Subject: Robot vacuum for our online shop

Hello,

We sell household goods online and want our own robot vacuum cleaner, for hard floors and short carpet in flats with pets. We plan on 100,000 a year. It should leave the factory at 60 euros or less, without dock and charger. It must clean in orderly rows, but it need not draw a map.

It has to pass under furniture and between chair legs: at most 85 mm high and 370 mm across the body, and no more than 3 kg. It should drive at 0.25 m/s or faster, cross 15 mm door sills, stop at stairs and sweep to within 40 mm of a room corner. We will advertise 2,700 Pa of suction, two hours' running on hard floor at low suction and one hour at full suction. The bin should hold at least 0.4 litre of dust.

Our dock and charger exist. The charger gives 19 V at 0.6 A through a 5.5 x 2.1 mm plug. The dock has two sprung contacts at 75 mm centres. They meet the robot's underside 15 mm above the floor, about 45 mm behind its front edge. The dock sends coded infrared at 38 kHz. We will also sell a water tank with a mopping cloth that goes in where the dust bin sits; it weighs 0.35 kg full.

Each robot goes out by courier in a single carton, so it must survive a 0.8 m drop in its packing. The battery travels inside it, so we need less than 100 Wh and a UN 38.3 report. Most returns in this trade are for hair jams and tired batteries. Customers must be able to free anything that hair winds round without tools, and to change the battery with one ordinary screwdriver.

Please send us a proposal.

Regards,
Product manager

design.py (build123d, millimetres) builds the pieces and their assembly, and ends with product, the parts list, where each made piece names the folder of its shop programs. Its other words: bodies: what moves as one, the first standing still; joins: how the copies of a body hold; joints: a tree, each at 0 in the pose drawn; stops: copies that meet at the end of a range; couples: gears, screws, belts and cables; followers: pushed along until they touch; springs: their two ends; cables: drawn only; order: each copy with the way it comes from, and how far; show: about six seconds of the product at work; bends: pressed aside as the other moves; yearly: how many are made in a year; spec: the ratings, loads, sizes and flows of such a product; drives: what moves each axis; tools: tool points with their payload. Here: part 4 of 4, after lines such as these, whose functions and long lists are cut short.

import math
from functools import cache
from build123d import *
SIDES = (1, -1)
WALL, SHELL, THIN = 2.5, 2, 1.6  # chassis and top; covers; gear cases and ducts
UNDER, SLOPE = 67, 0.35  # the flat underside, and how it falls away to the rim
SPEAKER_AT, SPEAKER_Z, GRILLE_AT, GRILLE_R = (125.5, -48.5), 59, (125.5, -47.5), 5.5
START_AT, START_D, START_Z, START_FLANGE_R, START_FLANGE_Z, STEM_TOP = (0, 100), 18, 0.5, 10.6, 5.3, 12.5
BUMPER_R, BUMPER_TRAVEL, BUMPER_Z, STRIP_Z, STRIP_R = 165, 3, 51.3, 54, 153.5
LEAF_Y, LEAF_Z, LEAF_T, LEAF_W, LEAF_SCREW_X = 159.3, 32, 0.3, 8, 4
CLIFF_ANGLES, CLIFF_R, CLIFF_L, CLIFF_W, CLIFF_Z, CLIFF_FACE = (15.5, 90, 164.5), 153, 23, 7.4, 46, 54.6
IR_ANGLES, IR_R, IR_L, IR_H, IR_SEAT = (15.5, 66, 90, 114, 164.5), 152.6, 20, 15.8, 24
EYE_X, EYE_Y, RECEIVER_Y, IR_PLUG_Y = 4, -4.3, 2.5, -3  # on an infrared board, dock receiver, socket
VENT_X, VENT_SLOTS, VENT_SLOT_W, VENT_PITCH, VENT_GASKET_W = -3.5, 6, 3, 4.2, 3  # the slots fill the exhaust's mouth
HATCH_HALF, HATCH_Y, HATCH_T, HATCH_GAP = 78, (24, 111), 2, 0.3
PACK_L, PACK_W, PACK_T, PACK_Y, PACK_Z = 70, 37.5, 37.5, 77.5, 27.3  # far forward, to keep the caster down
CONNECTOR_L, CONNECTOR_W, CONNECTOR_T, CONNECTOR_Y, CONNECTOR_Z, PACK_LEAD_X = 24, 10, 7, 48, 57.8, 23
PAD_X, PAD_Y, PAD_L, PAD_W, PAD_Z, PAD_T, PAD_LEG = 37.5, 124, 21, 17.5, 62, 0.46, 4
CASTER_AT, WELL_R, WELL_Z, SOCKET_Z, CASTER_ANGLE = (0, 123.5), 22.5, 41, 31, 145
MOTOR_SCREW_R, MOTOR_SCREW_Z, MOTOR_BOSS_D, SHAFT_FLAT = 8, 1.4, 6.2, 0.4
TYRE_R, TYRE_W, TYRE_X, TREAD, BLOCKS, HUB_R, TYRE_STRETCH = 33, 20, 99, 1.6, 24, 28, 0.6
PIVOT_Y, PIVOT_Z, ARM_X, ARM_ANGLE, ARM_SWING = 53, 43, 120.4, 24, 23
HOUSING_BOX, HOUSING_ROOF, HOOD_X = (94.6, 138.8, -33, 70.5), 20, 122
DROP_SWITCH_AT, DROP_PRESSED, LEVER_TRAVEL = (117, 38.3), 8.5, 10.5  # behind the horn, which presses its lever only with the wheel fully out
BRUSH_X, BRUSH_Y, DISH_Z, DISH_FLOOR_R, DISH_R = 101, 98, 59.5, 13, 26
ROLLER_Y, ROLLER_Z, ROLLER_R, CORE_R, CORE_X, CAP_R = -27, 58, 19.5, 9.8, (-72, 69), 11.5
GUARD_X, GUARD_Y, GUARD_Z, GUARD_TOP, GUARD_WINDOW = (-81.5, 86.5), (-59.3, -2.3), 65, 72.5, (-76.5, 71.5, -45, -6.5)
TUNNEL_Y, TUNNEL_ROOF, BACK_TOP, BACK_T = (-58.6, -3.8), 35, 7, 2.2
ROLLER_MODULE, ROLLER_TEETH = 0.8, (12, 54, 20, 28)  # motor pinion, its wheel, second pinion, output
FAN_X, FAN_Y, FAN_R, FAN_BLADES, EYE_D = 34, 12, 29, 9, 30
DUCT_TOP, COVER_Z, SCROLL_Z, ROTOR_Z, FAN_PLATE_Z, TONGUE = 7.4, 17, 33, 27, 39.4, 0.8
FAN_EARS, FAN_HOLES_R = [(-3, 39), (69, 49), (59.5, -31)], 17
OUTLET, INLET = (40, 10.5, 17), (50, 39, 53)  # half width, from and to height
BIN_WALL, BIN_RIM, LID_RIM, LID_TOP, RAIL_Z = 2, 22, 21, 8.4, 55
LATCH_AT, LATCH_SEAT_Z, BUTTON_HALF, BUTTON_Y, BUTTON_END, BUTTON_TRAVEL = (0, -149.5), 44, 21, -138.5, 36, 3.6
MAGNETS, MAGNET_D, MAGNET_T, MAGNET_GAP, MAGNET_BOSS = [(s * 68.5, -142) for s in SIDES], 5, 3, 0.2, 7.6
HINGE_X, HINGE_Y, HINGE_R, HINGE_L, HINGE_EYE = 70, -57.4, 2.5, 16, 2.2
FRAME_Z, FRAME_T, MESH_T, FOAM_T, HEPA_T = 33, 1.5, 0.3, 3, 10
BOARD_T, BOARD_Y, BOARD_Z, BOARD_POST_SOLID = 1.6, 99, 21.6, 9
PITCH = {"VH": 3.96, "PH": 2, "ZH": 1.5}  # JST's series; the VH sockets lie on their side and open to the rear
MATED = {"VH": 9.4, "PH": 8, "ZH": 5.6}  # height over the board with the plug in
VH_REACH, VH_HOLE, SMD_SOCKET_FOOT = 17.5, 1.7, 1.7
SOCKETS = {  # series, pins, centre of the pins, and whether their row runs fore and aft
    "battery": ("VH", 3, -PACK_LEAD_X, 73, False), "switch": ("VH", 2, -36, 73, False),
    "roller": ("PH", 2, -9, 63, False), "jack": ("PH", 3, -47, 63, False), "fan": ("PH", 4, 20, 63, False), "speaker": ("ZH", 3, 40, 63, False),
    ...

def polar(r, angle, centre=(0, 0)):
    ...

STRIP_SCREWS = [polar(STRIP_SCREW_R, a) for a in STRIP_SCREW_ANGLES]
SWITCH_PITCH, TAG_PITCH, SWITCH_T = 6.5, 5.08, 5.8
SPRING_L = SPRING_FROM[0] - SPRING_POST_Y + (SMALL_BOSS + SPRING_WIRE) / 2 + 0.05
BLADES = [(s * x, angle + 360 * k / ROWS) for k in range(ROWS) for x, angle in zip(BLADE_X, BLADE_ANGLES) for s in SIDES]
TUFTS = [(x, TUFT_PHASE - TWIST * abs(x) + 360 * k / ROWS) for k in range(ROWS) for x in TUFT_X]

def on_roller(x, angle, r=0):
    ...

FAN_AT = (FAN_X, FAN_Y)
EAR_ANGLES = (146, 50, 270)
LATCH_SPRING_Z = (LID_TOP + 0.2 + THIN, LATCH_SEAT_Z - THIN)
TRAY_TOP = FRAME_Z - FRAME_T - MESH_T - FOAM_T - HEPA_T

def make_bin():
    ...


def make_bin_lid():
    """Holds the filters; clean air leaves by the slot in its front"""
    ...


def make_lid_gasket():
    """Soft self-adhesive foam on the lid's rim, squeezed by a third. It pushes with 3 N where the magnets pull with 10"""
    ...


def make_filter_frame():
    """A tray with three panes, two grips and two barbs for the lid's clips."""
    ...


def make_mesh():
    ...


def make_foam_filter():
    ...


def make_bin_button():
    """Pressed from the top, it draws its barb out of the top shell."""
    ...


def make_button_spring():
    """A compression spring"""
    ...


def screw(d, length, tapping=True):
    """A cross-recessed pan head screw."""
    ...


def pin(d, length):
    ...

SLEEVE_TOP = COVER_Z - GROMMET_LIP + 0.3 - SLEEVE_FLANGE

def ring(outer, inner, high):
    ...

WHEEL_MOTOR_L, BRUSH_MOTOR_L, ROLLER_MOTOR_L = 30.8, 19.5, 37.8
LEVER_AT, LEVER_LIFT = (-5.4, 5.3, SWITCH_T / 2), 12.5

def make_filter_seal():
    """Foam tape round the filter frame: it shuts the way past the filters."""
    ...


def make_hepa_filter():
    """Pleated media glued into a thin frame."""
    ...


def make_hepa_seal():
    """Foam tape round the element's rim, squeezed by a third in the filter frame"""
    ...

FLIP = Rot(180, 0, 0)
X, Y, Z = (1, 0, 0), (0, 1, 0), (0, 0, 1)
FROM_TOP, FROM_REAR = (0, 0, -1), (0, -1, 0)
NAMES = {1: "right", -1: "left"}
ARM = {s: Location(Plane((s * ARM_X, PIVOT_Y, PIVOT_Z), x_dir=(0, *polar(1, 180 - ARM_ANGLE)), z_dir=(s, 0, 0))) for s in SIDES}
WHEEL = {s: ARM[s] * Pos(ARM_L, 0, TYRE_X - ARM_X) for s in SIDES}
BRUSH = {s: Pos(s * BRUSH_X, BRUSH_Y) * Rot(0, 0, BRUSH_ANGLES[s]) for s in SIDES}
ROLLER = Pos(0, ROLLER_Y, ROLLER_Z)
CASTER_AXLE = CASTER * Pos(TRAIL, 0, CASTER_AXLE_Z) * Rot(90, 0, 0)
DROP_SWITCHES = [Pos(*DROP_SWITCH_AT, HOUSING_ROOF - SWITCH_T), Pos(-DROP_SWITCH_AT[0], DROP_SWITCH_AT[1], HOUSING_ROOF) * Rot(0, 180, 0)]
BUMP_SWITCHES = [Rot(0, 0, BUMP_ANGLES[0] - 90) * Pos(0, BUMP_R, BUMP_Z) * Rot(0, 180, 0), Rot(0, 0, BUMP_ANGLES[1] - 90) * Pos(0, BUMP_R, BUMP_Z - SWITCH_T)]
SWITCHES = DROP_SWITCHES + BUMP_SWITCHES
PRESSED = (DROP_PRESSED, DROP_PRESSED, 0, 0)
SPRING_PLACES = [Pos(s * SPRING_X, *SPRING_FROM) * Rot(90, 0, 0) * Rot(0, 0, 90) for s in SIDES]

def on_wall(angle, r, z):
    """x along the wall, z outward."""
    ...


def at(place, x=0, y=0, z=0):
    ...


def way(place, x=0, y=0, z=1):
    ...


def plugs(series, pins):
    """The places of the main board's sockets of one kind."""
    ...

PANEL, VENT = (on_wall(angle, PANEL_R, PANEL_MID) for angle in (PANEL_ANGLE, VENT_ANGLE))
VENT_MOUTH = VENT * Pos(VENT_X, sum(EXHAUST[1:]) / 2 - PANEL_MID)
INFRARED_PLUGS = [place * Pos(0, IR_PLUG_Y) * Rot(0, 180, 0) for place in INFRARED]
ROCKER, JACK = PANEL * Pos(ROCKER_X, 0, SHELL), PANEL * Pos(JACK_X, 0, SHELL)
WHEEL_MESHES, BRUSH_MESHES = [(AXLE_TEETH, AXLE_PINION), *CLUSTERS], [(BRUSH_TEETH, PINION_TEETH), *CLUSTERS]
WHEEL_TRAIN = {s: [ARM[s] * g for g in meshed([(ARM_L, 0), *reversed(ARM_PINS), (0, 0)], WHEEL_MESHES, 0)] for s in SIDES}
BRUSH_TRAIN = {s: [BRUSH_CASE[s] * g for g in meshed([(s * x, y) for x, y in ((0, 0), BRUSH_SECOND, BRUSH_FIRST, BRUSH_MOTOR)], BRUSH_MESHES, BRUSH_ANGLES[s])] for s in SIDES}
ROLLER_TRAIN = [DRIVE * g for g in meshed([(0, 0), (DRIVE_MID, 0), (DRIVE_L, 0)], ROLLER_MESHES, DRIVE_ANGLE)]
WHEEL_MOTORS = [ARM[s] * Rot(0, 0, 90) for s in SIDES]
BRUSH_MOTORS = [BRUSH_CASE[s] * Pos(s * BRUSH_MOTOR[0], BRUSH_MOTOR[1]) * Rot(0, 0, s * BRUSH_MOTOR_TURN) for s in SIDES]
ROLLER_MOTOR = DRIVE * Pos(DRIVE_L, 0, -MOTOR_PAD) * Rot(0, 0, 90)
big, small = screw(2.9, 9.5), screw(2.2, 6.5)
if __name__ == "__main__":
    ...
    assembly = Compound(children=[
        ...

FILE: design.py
        *[Pos(x, y, SLEEVE_TOP) * FLIP * screw(2.9, 13) for x, y in FAN_EARS],  # Fan screw
        Location() * make_bin(),  # Bin-1
        Location() * make_bin_lid(),  # Bin lid-1
        Pos(0, 0, LID_RIM) * make_lid_gasket(),  # Lid gasket-1
        *[Pos(s * HINGE_X - HINGE_L / 2, HINGE_Y, BIN_RIM) * Rot(0, 90, 0) * pin(2, HINGE_L) for s in SIDES],  # Hinge pin
        *[Pos(x, y, z) * pin(MAGNET_D, MAGNET_T) for z in (BIN_RIM, BIN_RIM - MAGNET_GAP - MAGNET_T) for x, y in MAGNETS],  # Magnet
        Location() * make_filter_frame(),  # Filter frame-1
        Pos(0, 0, TRAY_TOP + HEPA_T + FOAM_T) * make_mesh(),  # Mesh-1
        Pos(0, 0, TRAY_TOP + HEPA_T) * make_foam_filter(),  # Foam filter-1
        Pos(0, 0, TRAY_TOP) * make_hepa_filter(),  # HEPA filter-1
        Pos(0, 0, TRAY_TOP) * make_hepa_seal(),  # HEPA seal-1
        Pos(0, 0, TRAY_TOP) * make_filter_seal(),  # Filter seal-1
        Location() * make_bin_button(),  # Bin button-1
        Pos(*LATCH_AT, LATCH_SPRING_Z[0]) * make_button_spring(),  # Button spring-1
        Pos(*LATCH_AT, LATCH_SEAT_Z) * ring(6, 2.7, 0.5),  # Button washer-1
        Pos(*LATCH_AT, LATCH_SEAT_Z + 0.5) * small,  # Button screw-1
    ])


# The product


def made(name, material, finish, **more):
    return {name: {"folder": name.lower().replace(" ", "_"), "material": material, "finish": finish, **more}}


def unit(names, bought, material, finish, grams, **more):
    """A bought unit: its fixed part, and its moving part if it has one."""
    return {name: {"bought": bought, "material": m, "finish": f, "grams": g, **(more if k == 0 else {})} for k, (name, m, f, g) in enumerate(zip(names, material, finish, grams))}


def copies(name, *numbers):
    return [f"{name}-{n}" for n in numbers]


def first(name, count):
    return copies(name, *range(1, count + 1))


def put(names, side=None, travel=40, **more):
    return {"put": [names] if isinstance(names, str) else names, **({"from": list(side), "travel": travel} if side else {}), **more}


def hinge(name, on, place, axis, **more):
    return {"name": name, "type": "hinge", "on": on, "moves": name, "at": list(place), "axis": list(axis), **more}


BLACK, GLOSS, GREY, DUCT_GREY, BLUE, WHITE = "#2b2b2c plastic", "#101011 plastic", "#7c8080 plastic", "#b4b2ac plastic", "clear #6ea6e4 plastic", "#ecebe4 plastic"
POM = "acetal (POM)"
MOTOR_THREADS = [{"male": False, "d": 2.5, "pitch": 0.45, "from": [s * MOTOR_SCREW_R, 0, 0], "to": [s * MOTOR_SCREW_R, 0, -3.5]} for s in SIDES]
PLUG_NAMES = {("VH", 3): "Battery plug", ("VH", 2): "Switch plug", ("PH", 6): "Wheel plug", ("PH", 4): "Fan plug", ("PH", 3): "Charging plug", ("PH", 2): "Two-wire plug",
              ("ZH", 5): "Sensor plug", ("ZH", 4): "Cliff plug", ("ZH", 3): "Speaker plug", ("ZH", 2): "Microswitch plug"}
BOARD_PLUGS = [copy for kind, name in PLUG_NAMES.items() for copy in first(name, len(plugs(*kind)))]
STEELS, PLATED = ("steel", "steel"), ("zinc steel", "steel")

PIECES = {name: entry for group in (
    *(made(name, "ABS", BLACK) for name in ("Chassis", "Top shell", "Hatch", "Bumper", "Bumper strip", "Switch panel", "Vent grille", "Wheel hub", "Right wheel housing", "Left wheel housing", "Caster fork",
                                            "Right brush case", "Left brush case", "Roller housing", "Drive lid", "Drive cap", "Idle cap", "Clamp bar", "Bin button", "Sensor hood")),
    *(made(name, "PC-ABS", GLOSS) for name in ("Right arm", "Left arm", "Right arm lid", "Left arm lid")),
    *(made(name, "ABS", DUCT_GREY) for name in ("Fan scroll", "Fan cover", "Suction duct")),
    *(made(name, "ABS", WHITE) for name in ("Impeller", "Impeller shroud")),
    *(made(name, POM, WHITE) for name in ("Cluster gear", "Wheel cluster", "Roller cluster", "Right brush lid", "Left brush lid")),
    *(made(name, "PA6", "#d9c98f plastic") for name in ("Pinion", "Axle gear", "Brush gear", "Roller pinion", "Roller gear")),
    *(made(name, POM, BLACK) for name in ("Caster roller", "Drive case", "Bearing block")),
    *(made(name, "ABS", BLUE) for name in ("Bin", "Bin lid")),
    *(made(name, "foam", "black foam") for name in ("Inlet gasket", "Outlet gasket", "Vent gasket", "Foam filter")),
    *(made(name, "FR4", "green") for name in ("Main board", "Infrared board")),
    *(made(name, "cold-heading steel C10C", "zinc steel") for name in ("Wheel shaft", "Caster stem")),
    made("Top plate", "PC", GLOSS),
    made("Bumper window", "PC", "#1c1418 plastic"),
    made("Start button", "PC", "clear"),
    made("Guard", "ABS", "#48494a plastic"),
    made("Scraper", "TPE", "#3a3a3a rubber"),
    made("Tyre", "TPE", "#8e8d89 rubber"),
    made("Brush hub", "TPE", GREY),
    made("Right brush core", "PP", "#e6a81e plastic", folder="brush_core"),
    made("Left brush core", "PP", "white plastic", folder="brush_core"),
    made("Roller core", "ABS", "#e3d23c plastic"),
    made("Roller blade", "TPE", "#33332f rubber"),
    made("Felt seal", "felt", "grey felt"),
    made("Filter frame", "ABS", "#6fa3dc plastic"),
    made("Mesh", "fabric", "#d8dcd8 fabric"),
    made("Lid gasket", "foam", "#4f86c6 foam"),
    made("Charging pad", "brass C260", "nickel", set=True),
    made("Leaf spring", "stainless spring steel 301", "stainless steel", flexible=True),
    made("Suspension spring", "spring steel", "zinc steel"),
    made("Button spring", "stainless steel 304", "stainless steel"),
    unit(("Wheel motor", "Wheel motor shaft"), "brushed DC motor 370, 12 V, 6000 rpm, D-cut shaft, with magnetic encoder", STEELS, PLATED, (54, 0.3), threads=MOTOR_THREADS),
    unit(("Brush motor", "Brush motor shaft"), "flat brushed DC motor 500, 12 V, 5600 rpm, D-cut shaft", STEELS, PLATED, (44, 0.3), threads=MOTOR_THREADS),
    unit(("Roller motor", "Roller motor shaft"), "brushed DC can motor RS-385, 12 V, 9500 rpm, 8 mN m, D-cut shaft", STEELS, PLATED, (75, 0.5), threads=MOTOR_THREADS),
    unit(("Fan stator", "Fan rotor"), "brushless outrunner motor with driver, 14.8 V 10 W, 20500 rpm", STEELS, PLATED, (19, 11)),
    unit(("Microswitch", "Microswitch lever"), "lever microswitch 12.8 x 6.5 x 5.8, 30 V 1 A", ("pbt", "stainless steel 301"), ("black plastic", "stainless steel"), (0.5, 0.1)),
    unit(("Power switch", "Power rocker"), "rectangular rocker switch 15 x 10.5, cut-out 13.5 x 8.5, 1-pole, 6 A", ("pa66", "pa66"), ("black plastic", "black plastic"), (1.4, 0.5)),
    unit(("Start switch", "Start stem"), "tact switch 6 x 6 x 7.5, 12 V 50 mA", ("pa66", "pa66"), ("black plastic", "black plastic"), (0.25, 0.05)),
    unit(("Battery",), "lithium-ion battery pack 4 x 18650, 14.4 V 3500 mAh, with protection board and thermistor", ("lithium-ion cells",), ("#2456b8 plastic",), (220,)),
    unit(("Cliff sensor",), "infrared reflective cliff sensor 23 x 7.4, snap-in, 3.3 V, with its lead and a JST ZH plug", ("PC",), (GLOSS,), (2,)),
    unit(("Speaker",), "mylar speaker 28 mm, 8 ohm 0.5 W", ("zinc steel",), ("zinc steel",), (5.5,)),
    unit(("Wheel bush",), "sintered bronze bush 4 x 8 x 4", ("sintered bronze",), ("bronze",), (1,)),
    unit(("Bristle tuft",), "tuft of nylon bristles 0.2 x 56", ("nylon",), ("#a9aca8 plastic",), (0.3,), flexible=True),
    unit(("Roller tuft",), "tuft of nylon bristles 0.15 x 12 with anchor wire", ("nylon",), ("#161614 plastic",), (0.04,)),
    unit(("HEPA filter",), "pleated HEPA filter element H13, 184 x 55 x 10", ("paper",), ("white paper",), (14,)),
    *(unit((name,), "self-adhesive foam tape 3 x 1.5", ("foam",), ("black foam",), (0.2,)) for name in ("HEPA seal", "Filter seal")),
    unit(("Battery connector",), "latching wire-to-wire connector, 3 poles at 3 mm, 5 A, plug and socket", ("pa66",), ("white plastic",), (2.2,)),
    *(unit((name,), f"JST {series} connector, {pins} poles, {'side' if series == 'VH' else 'top'} entry, socket and plug", ("pa66",), ("white plastic",), (round(0.03 * pins * PITCH[series] ** 2, 1),))
      for (series, pins), name in PLUG_NAMES.items()),
    unit(("Infrared plug",), "JST ZH connector, 5 poles, surface-mount, socket and plug", ("pa66",), ("white plastic",), (0.4,)),
    unit(("Fan grommet",), "rubber grommet 4 x 6.4 x 9 for a 1.6 panel", ("rubber",), ("black rubber",), (0.25,)),
    unit(("Fan sleeve",), "flanged brass eyelet 4 x 5", ("brass",), ("brass",), (0.3,)),
    unit(("Roller pin",), "headed pin ISO 2341 A 3 x 14, knurled at its tip", ("steel",), ("zinc steel",), (0.9,)),
    unit(("Hinge pin",), "grooved pin ISO 8745 2 x 16, knurled at one end", ("steel",), ("zinc steel",), (0.4,)),
    unit(("Caster axle",), "grooved pin ISO 8745 2.5 x 32, knurled at one end", ("steel",), ("zinc steel",), (1.2,)),
    unit(("Socket nut",), "thin panel nut M8 x 1", ("brass",), ("nickel",), (0.6,), threads=[{"male": False, "d": 8, "pitch": 1, "from": [0, 0, 0], "to": [0, 0, 2]}]),
    *({name: {"bought": "TAPPING 2.9x9.5"}} for name in ("Case screw", "Board screw", "Housing screw", "Roller housing screw")),
    *({name: {"bought": "TAPPING 2.2x6.5", "finish": "blackened steel"}} for name in ("Hatch screw", "Strip screw", "Guard screw", "Button screw")),
    *({name: {"bought": "TAPPING 2.2x6.5"}} for name in ("Leaf screw", "Spring screw", "Drive lid screw")),
    *({name: {"bought": bought}} for name, bought in (
        ("Arm screw", "TAPPING 2.2x9.5"), ("Drive case screw", "TAPPING 2.2x16"), ("Brush case screw", "TAPPING 2.9x22"), ("Fan motor screw", "TAPPING 2.9x8"), ("Fan screw", "TAPPING 2.9x13"),
        ("Motor screw", "ISO7045 M2.5x4"), ("Roller motor screw", "ISO7045 M2.5x6"),  # both come with a thread-locking patch
        ("Spring washer", "ISO7089 M2.5"), ("Button washer", "ISO7089 M2.5"),
        ("Gear pin", "ISO2338 2x12"), ("Cluster pin", "ISO2338 3x10"), ("Wheel cluster pin", "ISO2338 2x14"),
        ("Caster ring", "ORING 3.2x0.7"), ("Magnet", "MAGNET 5x3"), ("Charging socket", "JACK 5.5x2.1"))),
) for name, entry in group.items()}

ROLLER_PARTS = ["Roller core-1", "Drive cap-1", "Idle cap-1", "Roller pin-1", "Felt seal-1", *first("Roller blade", len(BLADES)), *first("Roller tuft", len(TUFTS))]
FILTERS = ["Filter frame-1", "Mesh-1", "Foam filter-1", "HEPA filter-1", "HEPA seal-1", "Filter seal-1"]

bodies = {
    "frame": ["Chassis-1"],
    "bumper": ["Bumper-1", "Bumper strip-1", "Bumper window-1", *first("Strip screw", len(STRIP_SCREWS))],
    "caster": ["Caster fork-1", "Caster stem-1", "Caster ring-1", "Caster axle-1"],
    "caster roller": ["Caster roller-1"],
    "roller": [*ROLLER_PARTS, "Roller gear-1"],  # the gear drives by its square peg, and stays behind when the roller is lifted out
    "roller cluster": ["Roller cluster-1"],
    "roller motor": ["Roller motor shaft-1", "Roller pinion-1"],
    "fan": ["Fan rotor-1", "Impeller-1", "Impeller shroud-1"],
    "bin": ["Bin-1", "Button spring-1", *first("Hinge pin", 2), *copies("Magnet", 1, 2)],
    "bin lid": ["Bin lid-1", "Lid gasket-1", *copies("Magnet", 3, 4), *FILTERS],
    "bin button": ["Bin button-1", "Button washer-1", "Button screw-1"],
    "start button": ["Start button-1", "Start stem-1"],
    "power switch": ["Power rocker-1"],
}
BIN_OUT = 125

joints = [
    {"name": "bumper", "type": "slide", "on": "frame", "moves": "bumper", "at": [0, BUMPER_R, LEAF_Z], "axis": FROM_REAR, "range": [0, BUMPER_TRAVEL]},
    hinge("caster", "frame", (*CASTER_AT, WELL_Z), Z),
    hinge("caster roller", "caster", at(CASTER_AXLE), way(CASTER_AXLE)),
    hinge("roller", "frame", at(ROLLER), X),
    hinge("roller cluster", "frame", at(ROLLER_TRAIN[1]), X),
    hinge("roller motor", "frame", at(ROLLER_TRAIN[2]), X),
    hinge("fan", "frame", (*FAN_AT, ROTOR_Z), FROM_TOP),
    {"name": "bin", "type": "slide", "on": "frame", "moves": "bin", "at": [0, -100, RAIL_Z], "axis": FROM_REAR, "range": [0, BIN_OUT], "comes_out": True, "after": {"bin button": BUTTON_TRAVEL}},
    {"name": "bin button", "type": "slide", "on": "bin", "moves": "bin button", "at": [*LATCH_AT, BIN_RIM], "axis": Z, "range": [0, BUTTON_TRAVEL]},
    hinge("bin lid", "bin", (0, HINGE_Y, BIN_RIM), X, range=[0, 100], after={"bin button": BUTTON_TRAVEL, "bin": BIN_OUT}, lifted=True, holds_by=["Magnet-3", "Magnet-1"]),
    {"name": "start button", "type": "slide", "on": "frame", "moves": "start button", "at": [*START_AT, 15], "axis": Z, "range": [0, 0.3], "holds_by": ["Start stem-1", "Start switch-1"]},
    hinge("power switch", "frame", at(ROCKER, z=0.75), way(ROCKER, 0, 1, 0), range=[0, 22], holds_by=["Power rocker-1", "Power switch-1"]),
]
joins = [
    ["Top plate-1", "Top shell-1", "glue"], ["Bumper window-1", "Bumper-1", "glue"], ["Speaker-1", "Chassis-1", "glue"],
    ["Power switch-1", "Switch panel-1", "snap"], ["Start switch-1", "Main board-1", "solder"], ["Start button-1", "Start stem-1", "press"],
    ["Caster stem-1", "Caster fork-1", "press"], ["Caster axle-1", "Caster fork-1", "press"],
    *([gasket, "Roller housing-1", "glue"] for gasket in ("Inlet gasket-1", *first("Outlet gasket", 2))), ["Guard-1", "Roller housing-1", "snap"],
    ["Cluster pin-1", "Drive case-1", "press"], ["Roller pinion-1", "Roller motor shaft-1", "press"],
    ["Drive cap-1", "Roller core-1", "glue"], ["Idle cap-1", "Roller core-1", "glue"], ["Roller pin-1", "Idle cap-1", "press"],
    ["Fan cover-1", "Fan scroll-1", "weld"], ["Suction duct-1", "Fan cover-1", "weld"], ["Impeller shroud-1", "Impeller-1", "weld"],
    ["Impeller-1", "Fan rotor-1", "press"],  # and glued to the top of the rotor's bell
    ["Lid gasket-1", "Bin lid-1", "glue"], ["Filter seal-1", "Filter frame-1", "glue"], ["HEPA seal-1", "HEPA filter-1", "glue"], ["Mesh-1", "Filter frame-1", "glue"],
    ["Filter frame-1", "Bin lid-1", "snap"], ["Vent gasket-1", "Vent grille-1", "glue"],
    *([socket, "Main board-1", "solder"] for socket in BOARD_PLUGS),
    *([f"{name}-{n}", f"Infrared board-{n}", how] for n in range(1, len(IR_ANGLES) + 1) for name, how in (("Infrared plug", "solder"), ("Sensor hood", "glue"))),
    *([pad, "Chassis-1", "stake"] for pad in first("Charging pad", 2)),  # its own legs are clinched over
    *([sensor, "Chassis-1", "snap"] for sensor in first("Cliff sensor", 3)),
    *([blade, "Roller core-1", "snap"] for blade in first("Roller blade", len(BLADES))),
    *([tuft, "Roller core-1", "press"] for tuft in first("Roller tuft", len(TUFTS))),  # an anchor wire bites into the hole's wall
    *([hinge_pin, "Bin-1", "press"] for hinge_pin in first("Hinge pin", 2)),
    *([f"Magnet-{n}", "Bin-1" if n < 3 else "Bin lid-1", "glue"] for n in (1, 2, 3, 4)),
]
couples = [
    {"follows": "roller cluster", "drive": "roller", "ratio": -ROLLER_TEETH[3] / ROLLER_TEETH[2], "between": ["Roller cluster-1", "Roller gear-1"]},
    {"follows": "roller motor", "drive": "roller cluster", "ratio": -ROLLER_TEETH[1] / ROLLER_TEETH[0], "between": ["Roller pinion-1", "Roller cluster-1"]},
]
# Ratings at the joint: the motor's torque at best efficiency and at its current limit, times the ratio, less a tenth for each stage.
drives = [
    {"joint": "roller", "by": ["Roller motor-1", "Roller motor shaft-1"], "rated": 0.04, "peak": 0.1, "speed": 7800},
    {"joint": "fan", "by": ["Fan stator-1", "Fan rotor-1"], "rated": 0.006, "peak": 0.02, "speed": 96900},
]
stops = [
    {"joint": "bumper", "at": 0, "between": ["Bumper strip-1", "Chassis-1"]},
    {"joint": "bumper", "at": BUMPER_TRAVEL, "between": ["Bumper strip-1", "Chassis-1"]},
    {"joint": "bin button", "at": 0, "between": ["Button washer-1", "Bin-1"]},
    {"joint": "bin button", "at": BUTTON_TRAVEL, "between": ["Bin button-1", "Bin-1"]},
]
springs = [{"copy": "Button spring-1", "from": ["bin", [*LATCH_AT, LATCH_SPRING_Z[1]]], "to": ["bin button", [*LATCH_AT, LATCH_SPRING_Z[0]]]}]
followers, modules = [], {}


def geared(name, on, k, train, meshes, axis, case, motor, shaft, second, second_pin, output):
    """Enters the three stages of the k-th gear case, and gives the steps that build it."""
    gears, pins = [f"Cluster gear-{k}", second], [f"Gear pin-{k}", second_pin]
    stages = [(name, output), (f"{name} second gear", gears[1]), (f"{name} first gear", gears[0]), (f"{name} motor", f"Pinion-{k}")]
    for (driven, wheel), (stage, gear), place, (many, few) in zip(stages, stages[1:], train[1:], meshes):
        bodies[stage] = [gear]
        joints.append(hinge(stage, on, at(place), axis))
        couples.append({"follows": stage, "drive": driven, "ratio": -many / few, "between": [gear, wheel]})
    bodies[f"{name} motor"].append(shaft)
    joins.extend([[f"Pinion-{k}", shaft, "press"], *([p, case, "press"] for p in pins)])
    out, back = way(train[0]), way(train[0], z=-1)
    return [put(case), put([motor, shaft], back), put(copies("Motor screw", 2 * k - 1, 2 * k), out, 20), put(pins, out, 20), put(f"Pinion-{k}", out, 20), put(gears[0], out, 20), put(gears[1], out, 20)]


for n, s in enumerate(SIDES, 1):
    side, out, inward = NAMES[s], (s, 0, 0), (-s, 0, 0)
    arm, lid, housing = (f"{side.title()} {name}-1" for name in ("arm", "arm lid", "wheel housing"))
    case, cover, core = (f"{side.title()} brush {name}-1" for name in ("case", "lid", "core"))
    motor, rotor, shaft, gear, hub, tyre, spring = (f"{name}-{n}" for name in ("Wheel motor", "Wheel motor shaft", "Wheel shaft", "Axle gear", "Wheel hub", "Tyre", "Suspension spring"))
    bushes, arm_screws, tufts = copies("Wheel bush", 2 * n - 1, 2 * n), copies("Arm screw", 3 * n - 2, 3 * n - 1, 3 * n), copies("Bristle tuft", 3 * n - 2, 3 * n - 1, 3 * n)
    bodies[f"{side} arm"] = [arm, lid, motor, *bushes, *arm_screws, *copies("Motor screw", 2 * n - 1, 2 * n), f"Gear pin-{n}", f"Wheel cluster pin-{n}"]
    bodies[f"{side} wheel"] = [hub, tyre, shaft, gear]
    bodies[f"{side} brush"] = [f"Brush gear-{n}", core, f"Brush hub-{n}", *tufts]
    joints += [
        hinge(f"{side} arm", "frame", at(ARM[s]), X, range=[0, ARM_SWING]),
        hinge(f"{side} wheel", f"{side} arm", at(WHEEL[s], z=TYRE_W / 2), X),
        hinge(f"{side} brush", "frame", at(BRUSH[s], z=DISH_Z), (0, 0, s)),
    ]
    joins += [
        [tyre, hub, "press"],  # stretched over the rim and its keys
        [core, f"Brush gear-{n}", "snap"],
        [hub, shaft, "press"], [gear, shaft, "press"], *([bush, arm, "press"] for bush in bushes), *([f"Brush hub-{n}", insert, "overmould"] for insert in (core, *tufts)),
    ]
    stops += [{"joint": f"{side} arm", "at": end, "between": [arm, housing]} for end in (0, ARM_SWING)]
    springs.append({"copy": spring, "from": ["frame", at(SPRING_PLACES[n - 1], z=SPRING_L)], "to": [f"{side} arm", at(SPRING_PLACES[n - 1])]})
    drives += [
        {"joint": f"{side} wheel", "by": [motor, rotor], "rated": 0.15, "peak": 0.45, "speed": 510},
        {"joint": f"{side} brush", "by": [f"Brush motor-{n}", f"Brush motor shaft-{n}"], "rated": 0.035, "peak": 0.12, "speed": 780},
    ]
    wheel_steps = geared(f"{side} wheel", f"{side} arm", n, WHEEL_TRAIN[s], WHEEL_MESHES, X, arm, motor, rotor, f"Wheel cluster-{n}", f"Wheel cluster pin-{n}", gear)
    brush_steps = geared(f"{side} brush", "frame", n + 2, BRUSH_TRAIN[s], BRUSH_MESHES, (0, 0, s), case, f"Brush motor-{n}", f"Brush motor shaft-{n}",
                         f"Cluster gear-{n + 4}", f"Gear pin-{n + 4}", f"Brush gear-{n}")
    modules[s] = [
        {"group": f"{side} brush drive", "steps": [*brush_steps, put(f"Brush gear-{n}", Z, 25), put(cover, Z, 25)]},
        put(f"@{side} brush drive", FROM_TOP, 70), put(copies("Brush case screw", 2 * n - 1, 2 * n), FROM_TOP, 60),
        {"group": f"{side} wheel", "steps": [put(hub), put(tyre, inward, 25), put(shaft, out, 25)]},
        {"group": f"{side} wheel drive", "steps": [wheel_steps[0], put(bushes[0], out, 20), *wheel_steps[1:], put(bushes[1], inward, 20), put(f"@{side} wheel", inward, 40), put(gear, out, 20), put(lid, out, 20), put(arm_screws, out, 20)]},
        put(f"@{side} wheel drive", FROM_TOP, 100), put(housing, path=[[0, 0, -0.5], [0, -2.2, -10.8], [0, 0, -50]]), put(copies("Housing screw", *range(4 * n - 3, 4 * n + 1)), FROM_TOP, 60),
        put([f"Microswitch-{n}", f"Microswitch lever-{n}"], FROM_TOP, 20), put(spring, FROM_TOP, 20), put(f"Spring washer-{n}", FROM_TOP, 20), put(f"Spring screw-{n}", FROM_TOP, 20),
    ]
    # The hub is injected round the core and the tufts in its mould
    modules[side] = [{"group": f"{side} brush", "steps": [put([core, *tufts]), put(f"Brush hub-{n}", in_place="poured")]}, put(f"@{side} brush", Z, 45)]

for n, (place, name, pressed_by) in enumerate(zip(SWITCHES, ("right drop switch", "left drop switch", "right bump switch", "left bump switch"), ("Right arm-1", "Left arm-1", "Bumper-1", "Bumper-1")), 1):
    bodies[name] = [f"Microswitch lever-{n}"]
    joints.append(hinge(name, "frame", at(place, *LEVER_AT), way(place, z=-1), range=[-PRESSED[n - 1], LEVER_TRAVEL - PRESSED[n - 1]]))
    followers.append({"joint": name, "between": [f"Microswitch lever-{n}", pressed_by], "toward": -1})

order = [
    put("Chassis-1"),
    # Pads, cliff sensors and switches come with their leads soldered on; the plugs of the first two go ahead through the chassis
    put(first("Charging pad", 2), Z, 15), put(first("Cliff sensor", 3), Z, 25), put("Speaker-1", FROM_TOP, 60),
    {"group": "roller drive", "steps": [
        put("Drive case-1"), put(["Roller motor-1", "Roller motor shaft-1"], X, 20), *(put(name, (-1, 0, 0), 25) for name in (
            first("Roller motor screw", 2), "Cluster pin-1", "Roller gear-1", "Roller pinion-1", "Roller cluster-1", "Drive lid-1", "Drive lid screw-1"))]},
    {"group": "roller unit", "steps": [put("Roller housing-1"), put("@roller drive", (-1, 0, 0), 60), put("Drive case screw-1", (-1, 0, 0), 25), put(["Inlet gasket-1", "Outlet gasket-1"], FROM_REAR, 10),
                                       put("Outlet gasket-2", Y, 10)]},
    put("@roller unit", FROM_TOP, 75), put(first("Roller housing screw", 4), FROM_TOP, 65),
    *modules[1], *modules[-1],
    {"group": "impeller", "steps": [put("Impeller-1"), put("Impeller shroud-1", FROM_TOP, 10)]},
    {"group": "fan", "steps": [
        put("Fan scroll-1"), put(["Fan stator-1", "Fan rotor-1"], Z, 35), put(first("Fan motor screw", 3), Z, 15), put("@impeller", FROM_TOP, 25),  # then balanced to G6.3 on its motor
        put("Fan cover-1", FROM_TOP, 15), put("Suction duct-1", FROM_TOP, 15),
        *(put(f"Fan grommet-{n}", (*polar(1, angle), 0), 11) for n, angle in enumerate(EAR_ANGLES, 1)), put(first("Fan sleeve", 3), FROM_TOP, 15)]},
    put("@fan", FROM_TOP, 50), put(first("Fan screw", 3), FROM_TOP, 30),
    {"group": "switch panel", "steps": [
        put("Switch panel-1"), put(["Power switch-1", "Power rocker-1"], way(PANEL), 25), put("Charging socket-1", way(PANEL), 20), put("Socket nut-1", way(PANEL, z=-1), 15)]},
    put("@switch panel", FROM_TOP, 35),
    {"group": "vent", "steps": [put("Vent grille-1"), put("Vent gasket-1", way(VENT, z=-1), 10)]},
    put("@vent", FROM_TOP, 35),
    *(step for n, place in enumerate(INFRARED_PLUGS, 1) for step in (
        {"group": f"infrared {n}", "steps": [put(f"Infrared board-{n}"), put(f"Infrared plug-{n}", way(place), 10), put(f"Sensor hood-{n}", way(place, z=-1), 10)]},
        put(f"@infrared {n}", FROM_TOP, 35))),
    *(put([f"Microswitch-{n}", f"Microswitch lever-{n}"], FROM_TOP, 15) for n in (3, 4)),
    put("Leaf spring-1", Y, 15), put(first("Leaf screw", 2), Y, 15),
    {"group": "board", "steps": [put("Main board-1"), put(BOARD_PLUGS, FROM_TOP, 10), put(["Start switch-1", "Start stem-1"], FROM_TOP, 10), put("Start button-1", FROM_TOP, 10)]},
    put("@board", FROM_TOP, 30), put(first("Board screw", 4), FROM_TOP, 35),
    {"group": "element", "steps": [put("HEPA filter-1"), put("HEPA seal-1", FROM_TOP, 20)]},
    {"group": "filter", "steps": [put("Filter frame-1"), *(put(name, FROM_TOP, 20) for name in ("Mesh-1", "Foam filter-1", "@element", "Filter seal-1"))]},
    {"group": "bin lid", "steps": [put("Bin lid-1"), put(copies("Magnet", 3, 4), Z, 10), put("Lid gasket-1", Z, 10), put("@filter", Z, 20)]},
    {"group": "bin", "steps": [
        put("Bin-1"), put(copies("Magnet", 1, 2), FROM_TOP, 10), put("Button spring-1", FROM_TOP, 40), put("Bin button-1", FROM_TOP, 45), put("Button washer-1", Z, 25), put("Button screw-1", Z, 25),
        put("@bin lid", FROM_TOP, 25), put("Hinge pin-1", X, 20), put("Hinge pin-2", (-1, 0, 0), 20)]},
    put("@bin", FROM_REAR, BIN_OUT),
    {"group": "top", "steps": [put("Top shell-1"), put("Top plate-1", FROM_TOP, 10)]},
    put("@top", FROM_TOP, 25), put(first("Case screw", 6), Z, 65),
    {"group": "bumper", "steps": [put("Bumper-1"), put("Bumper window-1", Y, 30)]},
    put("@bumper", Y, 170), put("Bumper strip-1", Z, 50), put(first("Strip screw", len(STRIP_SCREWS)), Z, 25),
    put(["Battery-1", "Battery connector-1"], Z, 50),
    put("Hatch-1", turn={"at": [0, HATCH_Y[0], UNDER], "axis": X, "angle": 40}, path=[[0, 0, 40]]), put(first("Hatch screw", 2), Z, 15),
    {"group": "roller", "steps": [
        put("Roller core-1"), *(put(f"Roller blade-{k}", way(on_roller(*b)), 10) for k, b in enumerate(BLADES, 1)), *(put(f"Roller tuft-{k}", way(on_roller(*t)), 5) for k, t in enumerate(TUFTS, 1)),
        put("Drive cap-1", (-1, 0, 0), 10), *(put(name, X, 15) for name in ("Idle cap-1", "Felt seal-1", "Bearing block-1", "Roller pin-1"))]},
    put("@roller", turn={"at": [CORE_X[0] - 3.2, ROLLER_Y, ROLLER_Z + CAP_R], "axis": FROM_REAR, "angle": 6.5}, path=[[5.5, 0, 0.6], [0, 0, 50]]),
    {"group": "guard", "steps": [put("Guard-1"), put("Scraper-1", path=[[0, 0, -12]]), put("Clamp bar-1", FROM_TOP, 15), put(first("Guard screw", 4), Z, 15)]},
    put("@guard", turn={"at": [0, GUARD_Y[1], UNDER], "axis": X, "angle": -40}, path=[[0, 0, 40]]),
    *modules["right"], *modules["left"],
    {"group": "caster", "steps": [
        put("Caster fork-1"), put("Caster stem-1", FROM_TOP, 15), put("Caster ring-1", FROM_TOP, 6), put("Caster roller-1", Z, 25), put("Caster axle-1", way(CASTER_AXLE), 40)]},
    put("@caster", Z, 50),
]


def lead(d, colour, corners, last="frame"):
    """A cable of straights and bends past its corners; its last bend and its end ride on the body named last."""
    corners = [Vector(c) for c in corners]
    ways = [(b - a).normalized() for a, b in zip(corners, corners[1:])]
    marks = [(corners[0], ways[0])]
    for corner, come, go in zip(corners[1:], ways, ways[1:]):
        tangent = BEND * d * math.tan(math.radians(come.get_angle(go)) / 2)
        marks += [(corner - come * tangent, come), (corner + go * tangent, go)]
    marks.append((corners[-1], ways[-1]))
    marks = [mark for mark, after in zip(marks, marks[1:]) if (after[0] - mark[0]).length > 0.3] + marks[-1:]
    through = [["frame" if k < len(marks) - 3 else last, [round(v, 2) for v in place], [round(v, 3) for v in heading]] for k, (place, heading) in enumerate(marks)]
    return {"d": d, "finish": f"{colour} plastic", "through": through}


def plug(name, pin=0):
    """The first two corners of a lead: where it leaves its plug on the main board, and its level under the top shell."""
    series, _, x, y, fore_and_aft = SOCKETS[name]
    x, y = (x, y - pin * PITCH[series]) if fore_and_aft else (x + pin * PITCH[series], y)
    if series == "VH":
        return [(x, y - VH_REACH, VH_WIRE_Z), (x, CONNECTOR_Y - 2 * pin, VH_WIRE_Z)]
    return [(x, y, BOARD_Z - BOARD_T - MATED[series]), (x, y, POWER_Z if series == "PH" or name == "speaker" else SIGNAL_Z)]


def to_infrared(angle):
    mouth, level = IR_R - MATED["ZH"] - SMD_SOCKET_FOOT, IR_SEAT - IR_H / 2 + IR_PLUG_Y
    return [(*polar(r, angle), z) for r, z in ((mouth - 12, SIGNAL_Z), (mouth - 3, level), (mouth, level))]


def to_cliff(angle, side):
    """Down past the infrared board's plug, and through the window in the sensor's pocket."""
    return [at(on_wall(angle, CLIFF_R - r, z), u * side) for r, z, u in ((4.2, SIGNAL_Z, 7), (4.2, 25, 7), (1.9, 36, 0), (1.9, CLIFF_Z, 0))]


# Rails
#   VBAT   14.4 V, 2.4 A running   four cells -> connector under the hatch (its third wire is the thermistor's) -> 4 A slow fuse -> switch wires -> power switch -> VM
#   VM     14.4 V, 5.4 A if all jam, for the second until the controller reads their shunts and stops them. Fan, H-bridges and three brush motors
#   VIN    19 V, 0.6 A             dock's pads (pad wires) or socket (jack wires) -> diodes -> 1 A fuse -> charger chip, which holds 0.5 A and 16.8 V by itself -> VM, so the pack charges with the power switch on
#   3V3    3.3 V, 0.6 A            step-down converter, fed by a diode each from VM and VIN, so that a flat robot wakes on its dock: controller, gyroscope, radio, amplifier, encoders, sensors
# Loads and inputs. The controller pulses the 12 V motors down to their voltage.
#   wheel motors, limited to 0.7 A an H-bridge each, two wheel wires; the grey four-core lead feeds and reads the encoder. Both outputs low brake the wheel
#                                  0.7 A give 12.7 mN m, and 0.46 N m behind the three stages of 49.6 to 1
#   roller motor, cut off at 2 A   low-side FET with shunt and flywheel diode, two roller wires
#   brush motors, cut off at 0.25 A  a low-side FET, shunt and flywheel diode each, two brush wires
#   fan, 1.15 A                    its own driver; the four fan wires carry VM, ground, speed command and speed feedback
#   speaker                        amplifier, two speaker wires
#   cliff sensors                  controller's analogue inputs, a four-core lead each; one FET pulses all emitters
#   infrared boards                an analogue input for walls and a digital one for the dock's coded beams, a five-core lead each, plugged at both ends
#   bump and wheel-drop switches   controller's inputs, two wires each. A wheel that hangs fully out for a second stops all drives; a sill lets it hang half as long
#   start button                   controller's input, on the board. The power switch cuts VM, and so every drive
# Every lead has a socket of its own on the main board.
BEND, POWER_Z, SIGNAL_Z, VH_WIRE_Z = 3.4, 6.8, 8.6, 16
POLES, PACK_POLES, PACK_LEAD_Z = ((1, "red"), (-1, "black")), ((1, "red"), (0, "black"), (-1, "white")), CONNECTOR_Z + 3
cables = [
    *(lead(1.6, colour, [*plug("battery", k), *((x, CONNECTOR_Y - 2 * k, PACK_LEAD_Z) for x in (k * PITCH["VH"] - PACK_LEAD_X, -CONNECTOR_L / 2))]) for k, colour in PACK_POLES),
    *(lead(1.6, colour, [(CONNECTOR_L / 2, CONNECTOR_Y - 2 * k, PACK_LEAD_Z), *((PACK_LEAD_X + 2 * k, y, PACK_LEAD_Z) for y in (CONNECTOR_Y - 2 * k, PACK_Y - PACK_W / 2 + 2))]) for k, colour in PACK_POLES),
    *(lead(1.1, colour, [*plug("fan", k), (60 + k, 40 + k, POWER_Z), *((x, 7.5 + 2 * k, z) for x, z in ((85, POWER_Z), (85, 36.4), (FAN_X + 18, 36.4)))])
      for k, colour in ((1.5, "red"), (0.5, "black"), (-0.5, "yellow"), (-1.5, "blue"))),
    *(lead(1.1, colour, [*plug("speaker", k), (68 + k, 42, POWER_Z), *((90.5 + 0.6 * k, y, z) for y, z in ((14, POWER_Z), (-20, POWER_Z), (-20, 37), (SPEAKER_AT[1] + 2 * k, 37))),
                         *((SPEAKER_AT[0], SPEAKER_AT[1] + 2 * k, z) for z in (37, SPEAKER_Z - 5))]) for k, colour in POLES),
    *(lead(1.2, colour, [*plug("jack", max(k, 0)), (-87 + 0.7 * k, 0, POWER_Z), (-89 + 0.7 * k, -44 - k, POWER_Z), *(at(JACK, 1.8 * k, 0, z) for z in (-30, -13))]) for k, colour in POLES),
    *(lead(1.6, "red", [*plug("switch", k - 0.5), (-52 + 3 * k, 32, POWER_Z), (-82 + 2 * k, 0, POWER_Z), (-84 + 2 * k, -39 - 2 * k, POWER_Z), at(ROCKER, 5 * k, 0, -24), at(ROCKER, 5 * k, 0, -16.5)])
      for k in (0, 1)),
    *(lead(1.4, colour, [*plug("roller", k / 2), (-26 + k, 20, POWER_Z), *(at(ROLLER_MOTOR, 9.1 * k, 0, -ROLLER_MOTOR_L - z) for z in (16 + k, 5))]) for k, colour in POLES),
    *(lead(1.2, colour, [*plug(f"{NAMES[s]} pad", max(s, 0)), (s * 46, 139, POWER_Z), (s * 46, 139, 32), (s * PAD_X, PAD_Y, 48), (s * PAD_X, PAD_Y, PAD_Z - PAD_T)]) for s, colour in POLES),
    lead(1.5, "blue", [*plug("front infrared"), *to_infrared(90)]),
    lead(1.5, "green", [*plug("front cliff"), *to_cliff(90, 1)]),
]
for n, s in enumerate(SIDES):
    side = NAMES[s]
    encoder = lambda k, z: at(WHEEL_MOTORS[n], 2 * k, 8.25, -WHEEL_MOTOR_L - z)
    brush_tag = lambda k: at(BRUSH_MOTORS[n], 3 * k, 8.2, -BRUSH_MOTOR_L - 2.5)
    level = lambda *corners: [(s * x, y, SIGNAL_Z) for x, y in corners]
    bump_tag = lambda k, y: at(BUMP_SWITCHES[n], -TAG_PITCH * k, -y, SWITCH_T / 2)
    drop_tag = lambda k, z: (*at(DROP_SWITCHES[n], -TAG_PITCH * k, -4.2)[:2], z)
    cables += [
        *(lead(d, colour, [*plug(f"{side} wheel", k), (*encoder(k, 14)[:2], POWER_Z), encoder(k, 14), encoder(k, 6.5)], f"{side} arm")
          for k, d, colour in ((2.5, 1.1, "red"), (1.5, 1.1, "black"), (-1, 1.5, "grey"))),
        *(lead(1.1, colour, [*plug(f"{side} brush", k / 2), (*brush_tag(k)[:2], POWER_Z), brush_tag(k)]) for k, colour in POLES),
        lead(1.5, "blue", [*plug(f"{side} corner"), *to_infrared(90 - s * (90 - IR_ANGLES[1]))]),
        *(lead(0.9, colour, [*plug(f"{side} bump", k - 0.5), *level((53, 126 + k), (72, 129.5 + k)), bump_tag(k, 10), bump_tag(k, 5)]) for k, colour in enumerate(("white", "black"))),
        lead(1.5, "green", [*plug(f"{side} cliff"), *level((70, 125), (100, 98), (130, 66)), *to_cliff(CLIFF_ANGLES[2 * n], s)]),
        lead(1.5, "blue", [*plug(f"{side} wall"), *level((66, 110), (98, 95), (126, 62)), *to_infrared(CLIFF_ANGLES[2 * n])]),
        *(lead(0.9, colour, [*plug(f"{side} drop", k - 0.5), *level((100 - k, 35 - k)), drop_tag(k, SIGNAL_Z), drop_tag(k, HOUSING_ROOF - 3.5)]) for k, colour in enumerate(("yellow", "black"))),
    ]

product = {
    "name": "Webber robot vacuum cleaner",
    "yearly": 100000,
    "pieces": PIECES,
    "bodies": bodies,
    "joins": joins,
    "joints": joints,
    "stops": stops,
    "couples": couples,
    "followers": followers,
    "springs": springs,
    "bends": [["Leaf spring-1", "Bumper-1"]],
    "drives": drives,
    "tools": [{"on": "Bin-1", "at": [0, -100, 45], "payload_kg": 0.35}],  # the full water tank that can take the bin's place, and rests on its cloth; dust weighs 0.15 at most
    "cables": cables,
    "order": order,
    "show": [
        {"move": {"right arm": ARM_SWING, "left arm": ARM_SWING}, "seconds": 0.8},
        {"light": True, "move": {"right wheel": 360, "left wheel": 360, "right brush": 720, "left brush": 720, "roller": 1440, "fan": 3600, "caster": 125, "caster roller": 1080}, "seconds": 2.4, "steady": True},
        {"move": {"bumper": BUMPER_TRAVEL}, "seconds": 0.3},
        {"move": {"bumper": 0, "right wheel": 540, "left wheel": 180, "right brush": 1080, "left brush": 1080, "roller": 2160, "fan": 5400, "caster": 215, "caster roller": 1440}, "seconds": 1.2, "steady": True},
        {"move": {"right arm": 0, "left arm": 0, "bin button": BUTTON_TRAVEL}, "seconds": 0.6},
        {"move": {"bin": 90}, "seconds": 1},
    ],
    "spec": {
        "size": [330, 330, None], "volts": 14.4,
        "watts": 19, "run_hours": 2,  # the mean draw on a hard floor at low suction; at full suction it takes 35 W, and the pack lasts 1.4 hours
        "grams": 2500,
        "flows": [{"of": "air", "bar": 0.027, "in": [0, TUNNEL_Y[0] + 6, sum(INLET[1:]) / 2], "out": at(VENT_MOUTH, VENT_PITCH / 2, 0, SHELL / 2)}],
    },
}
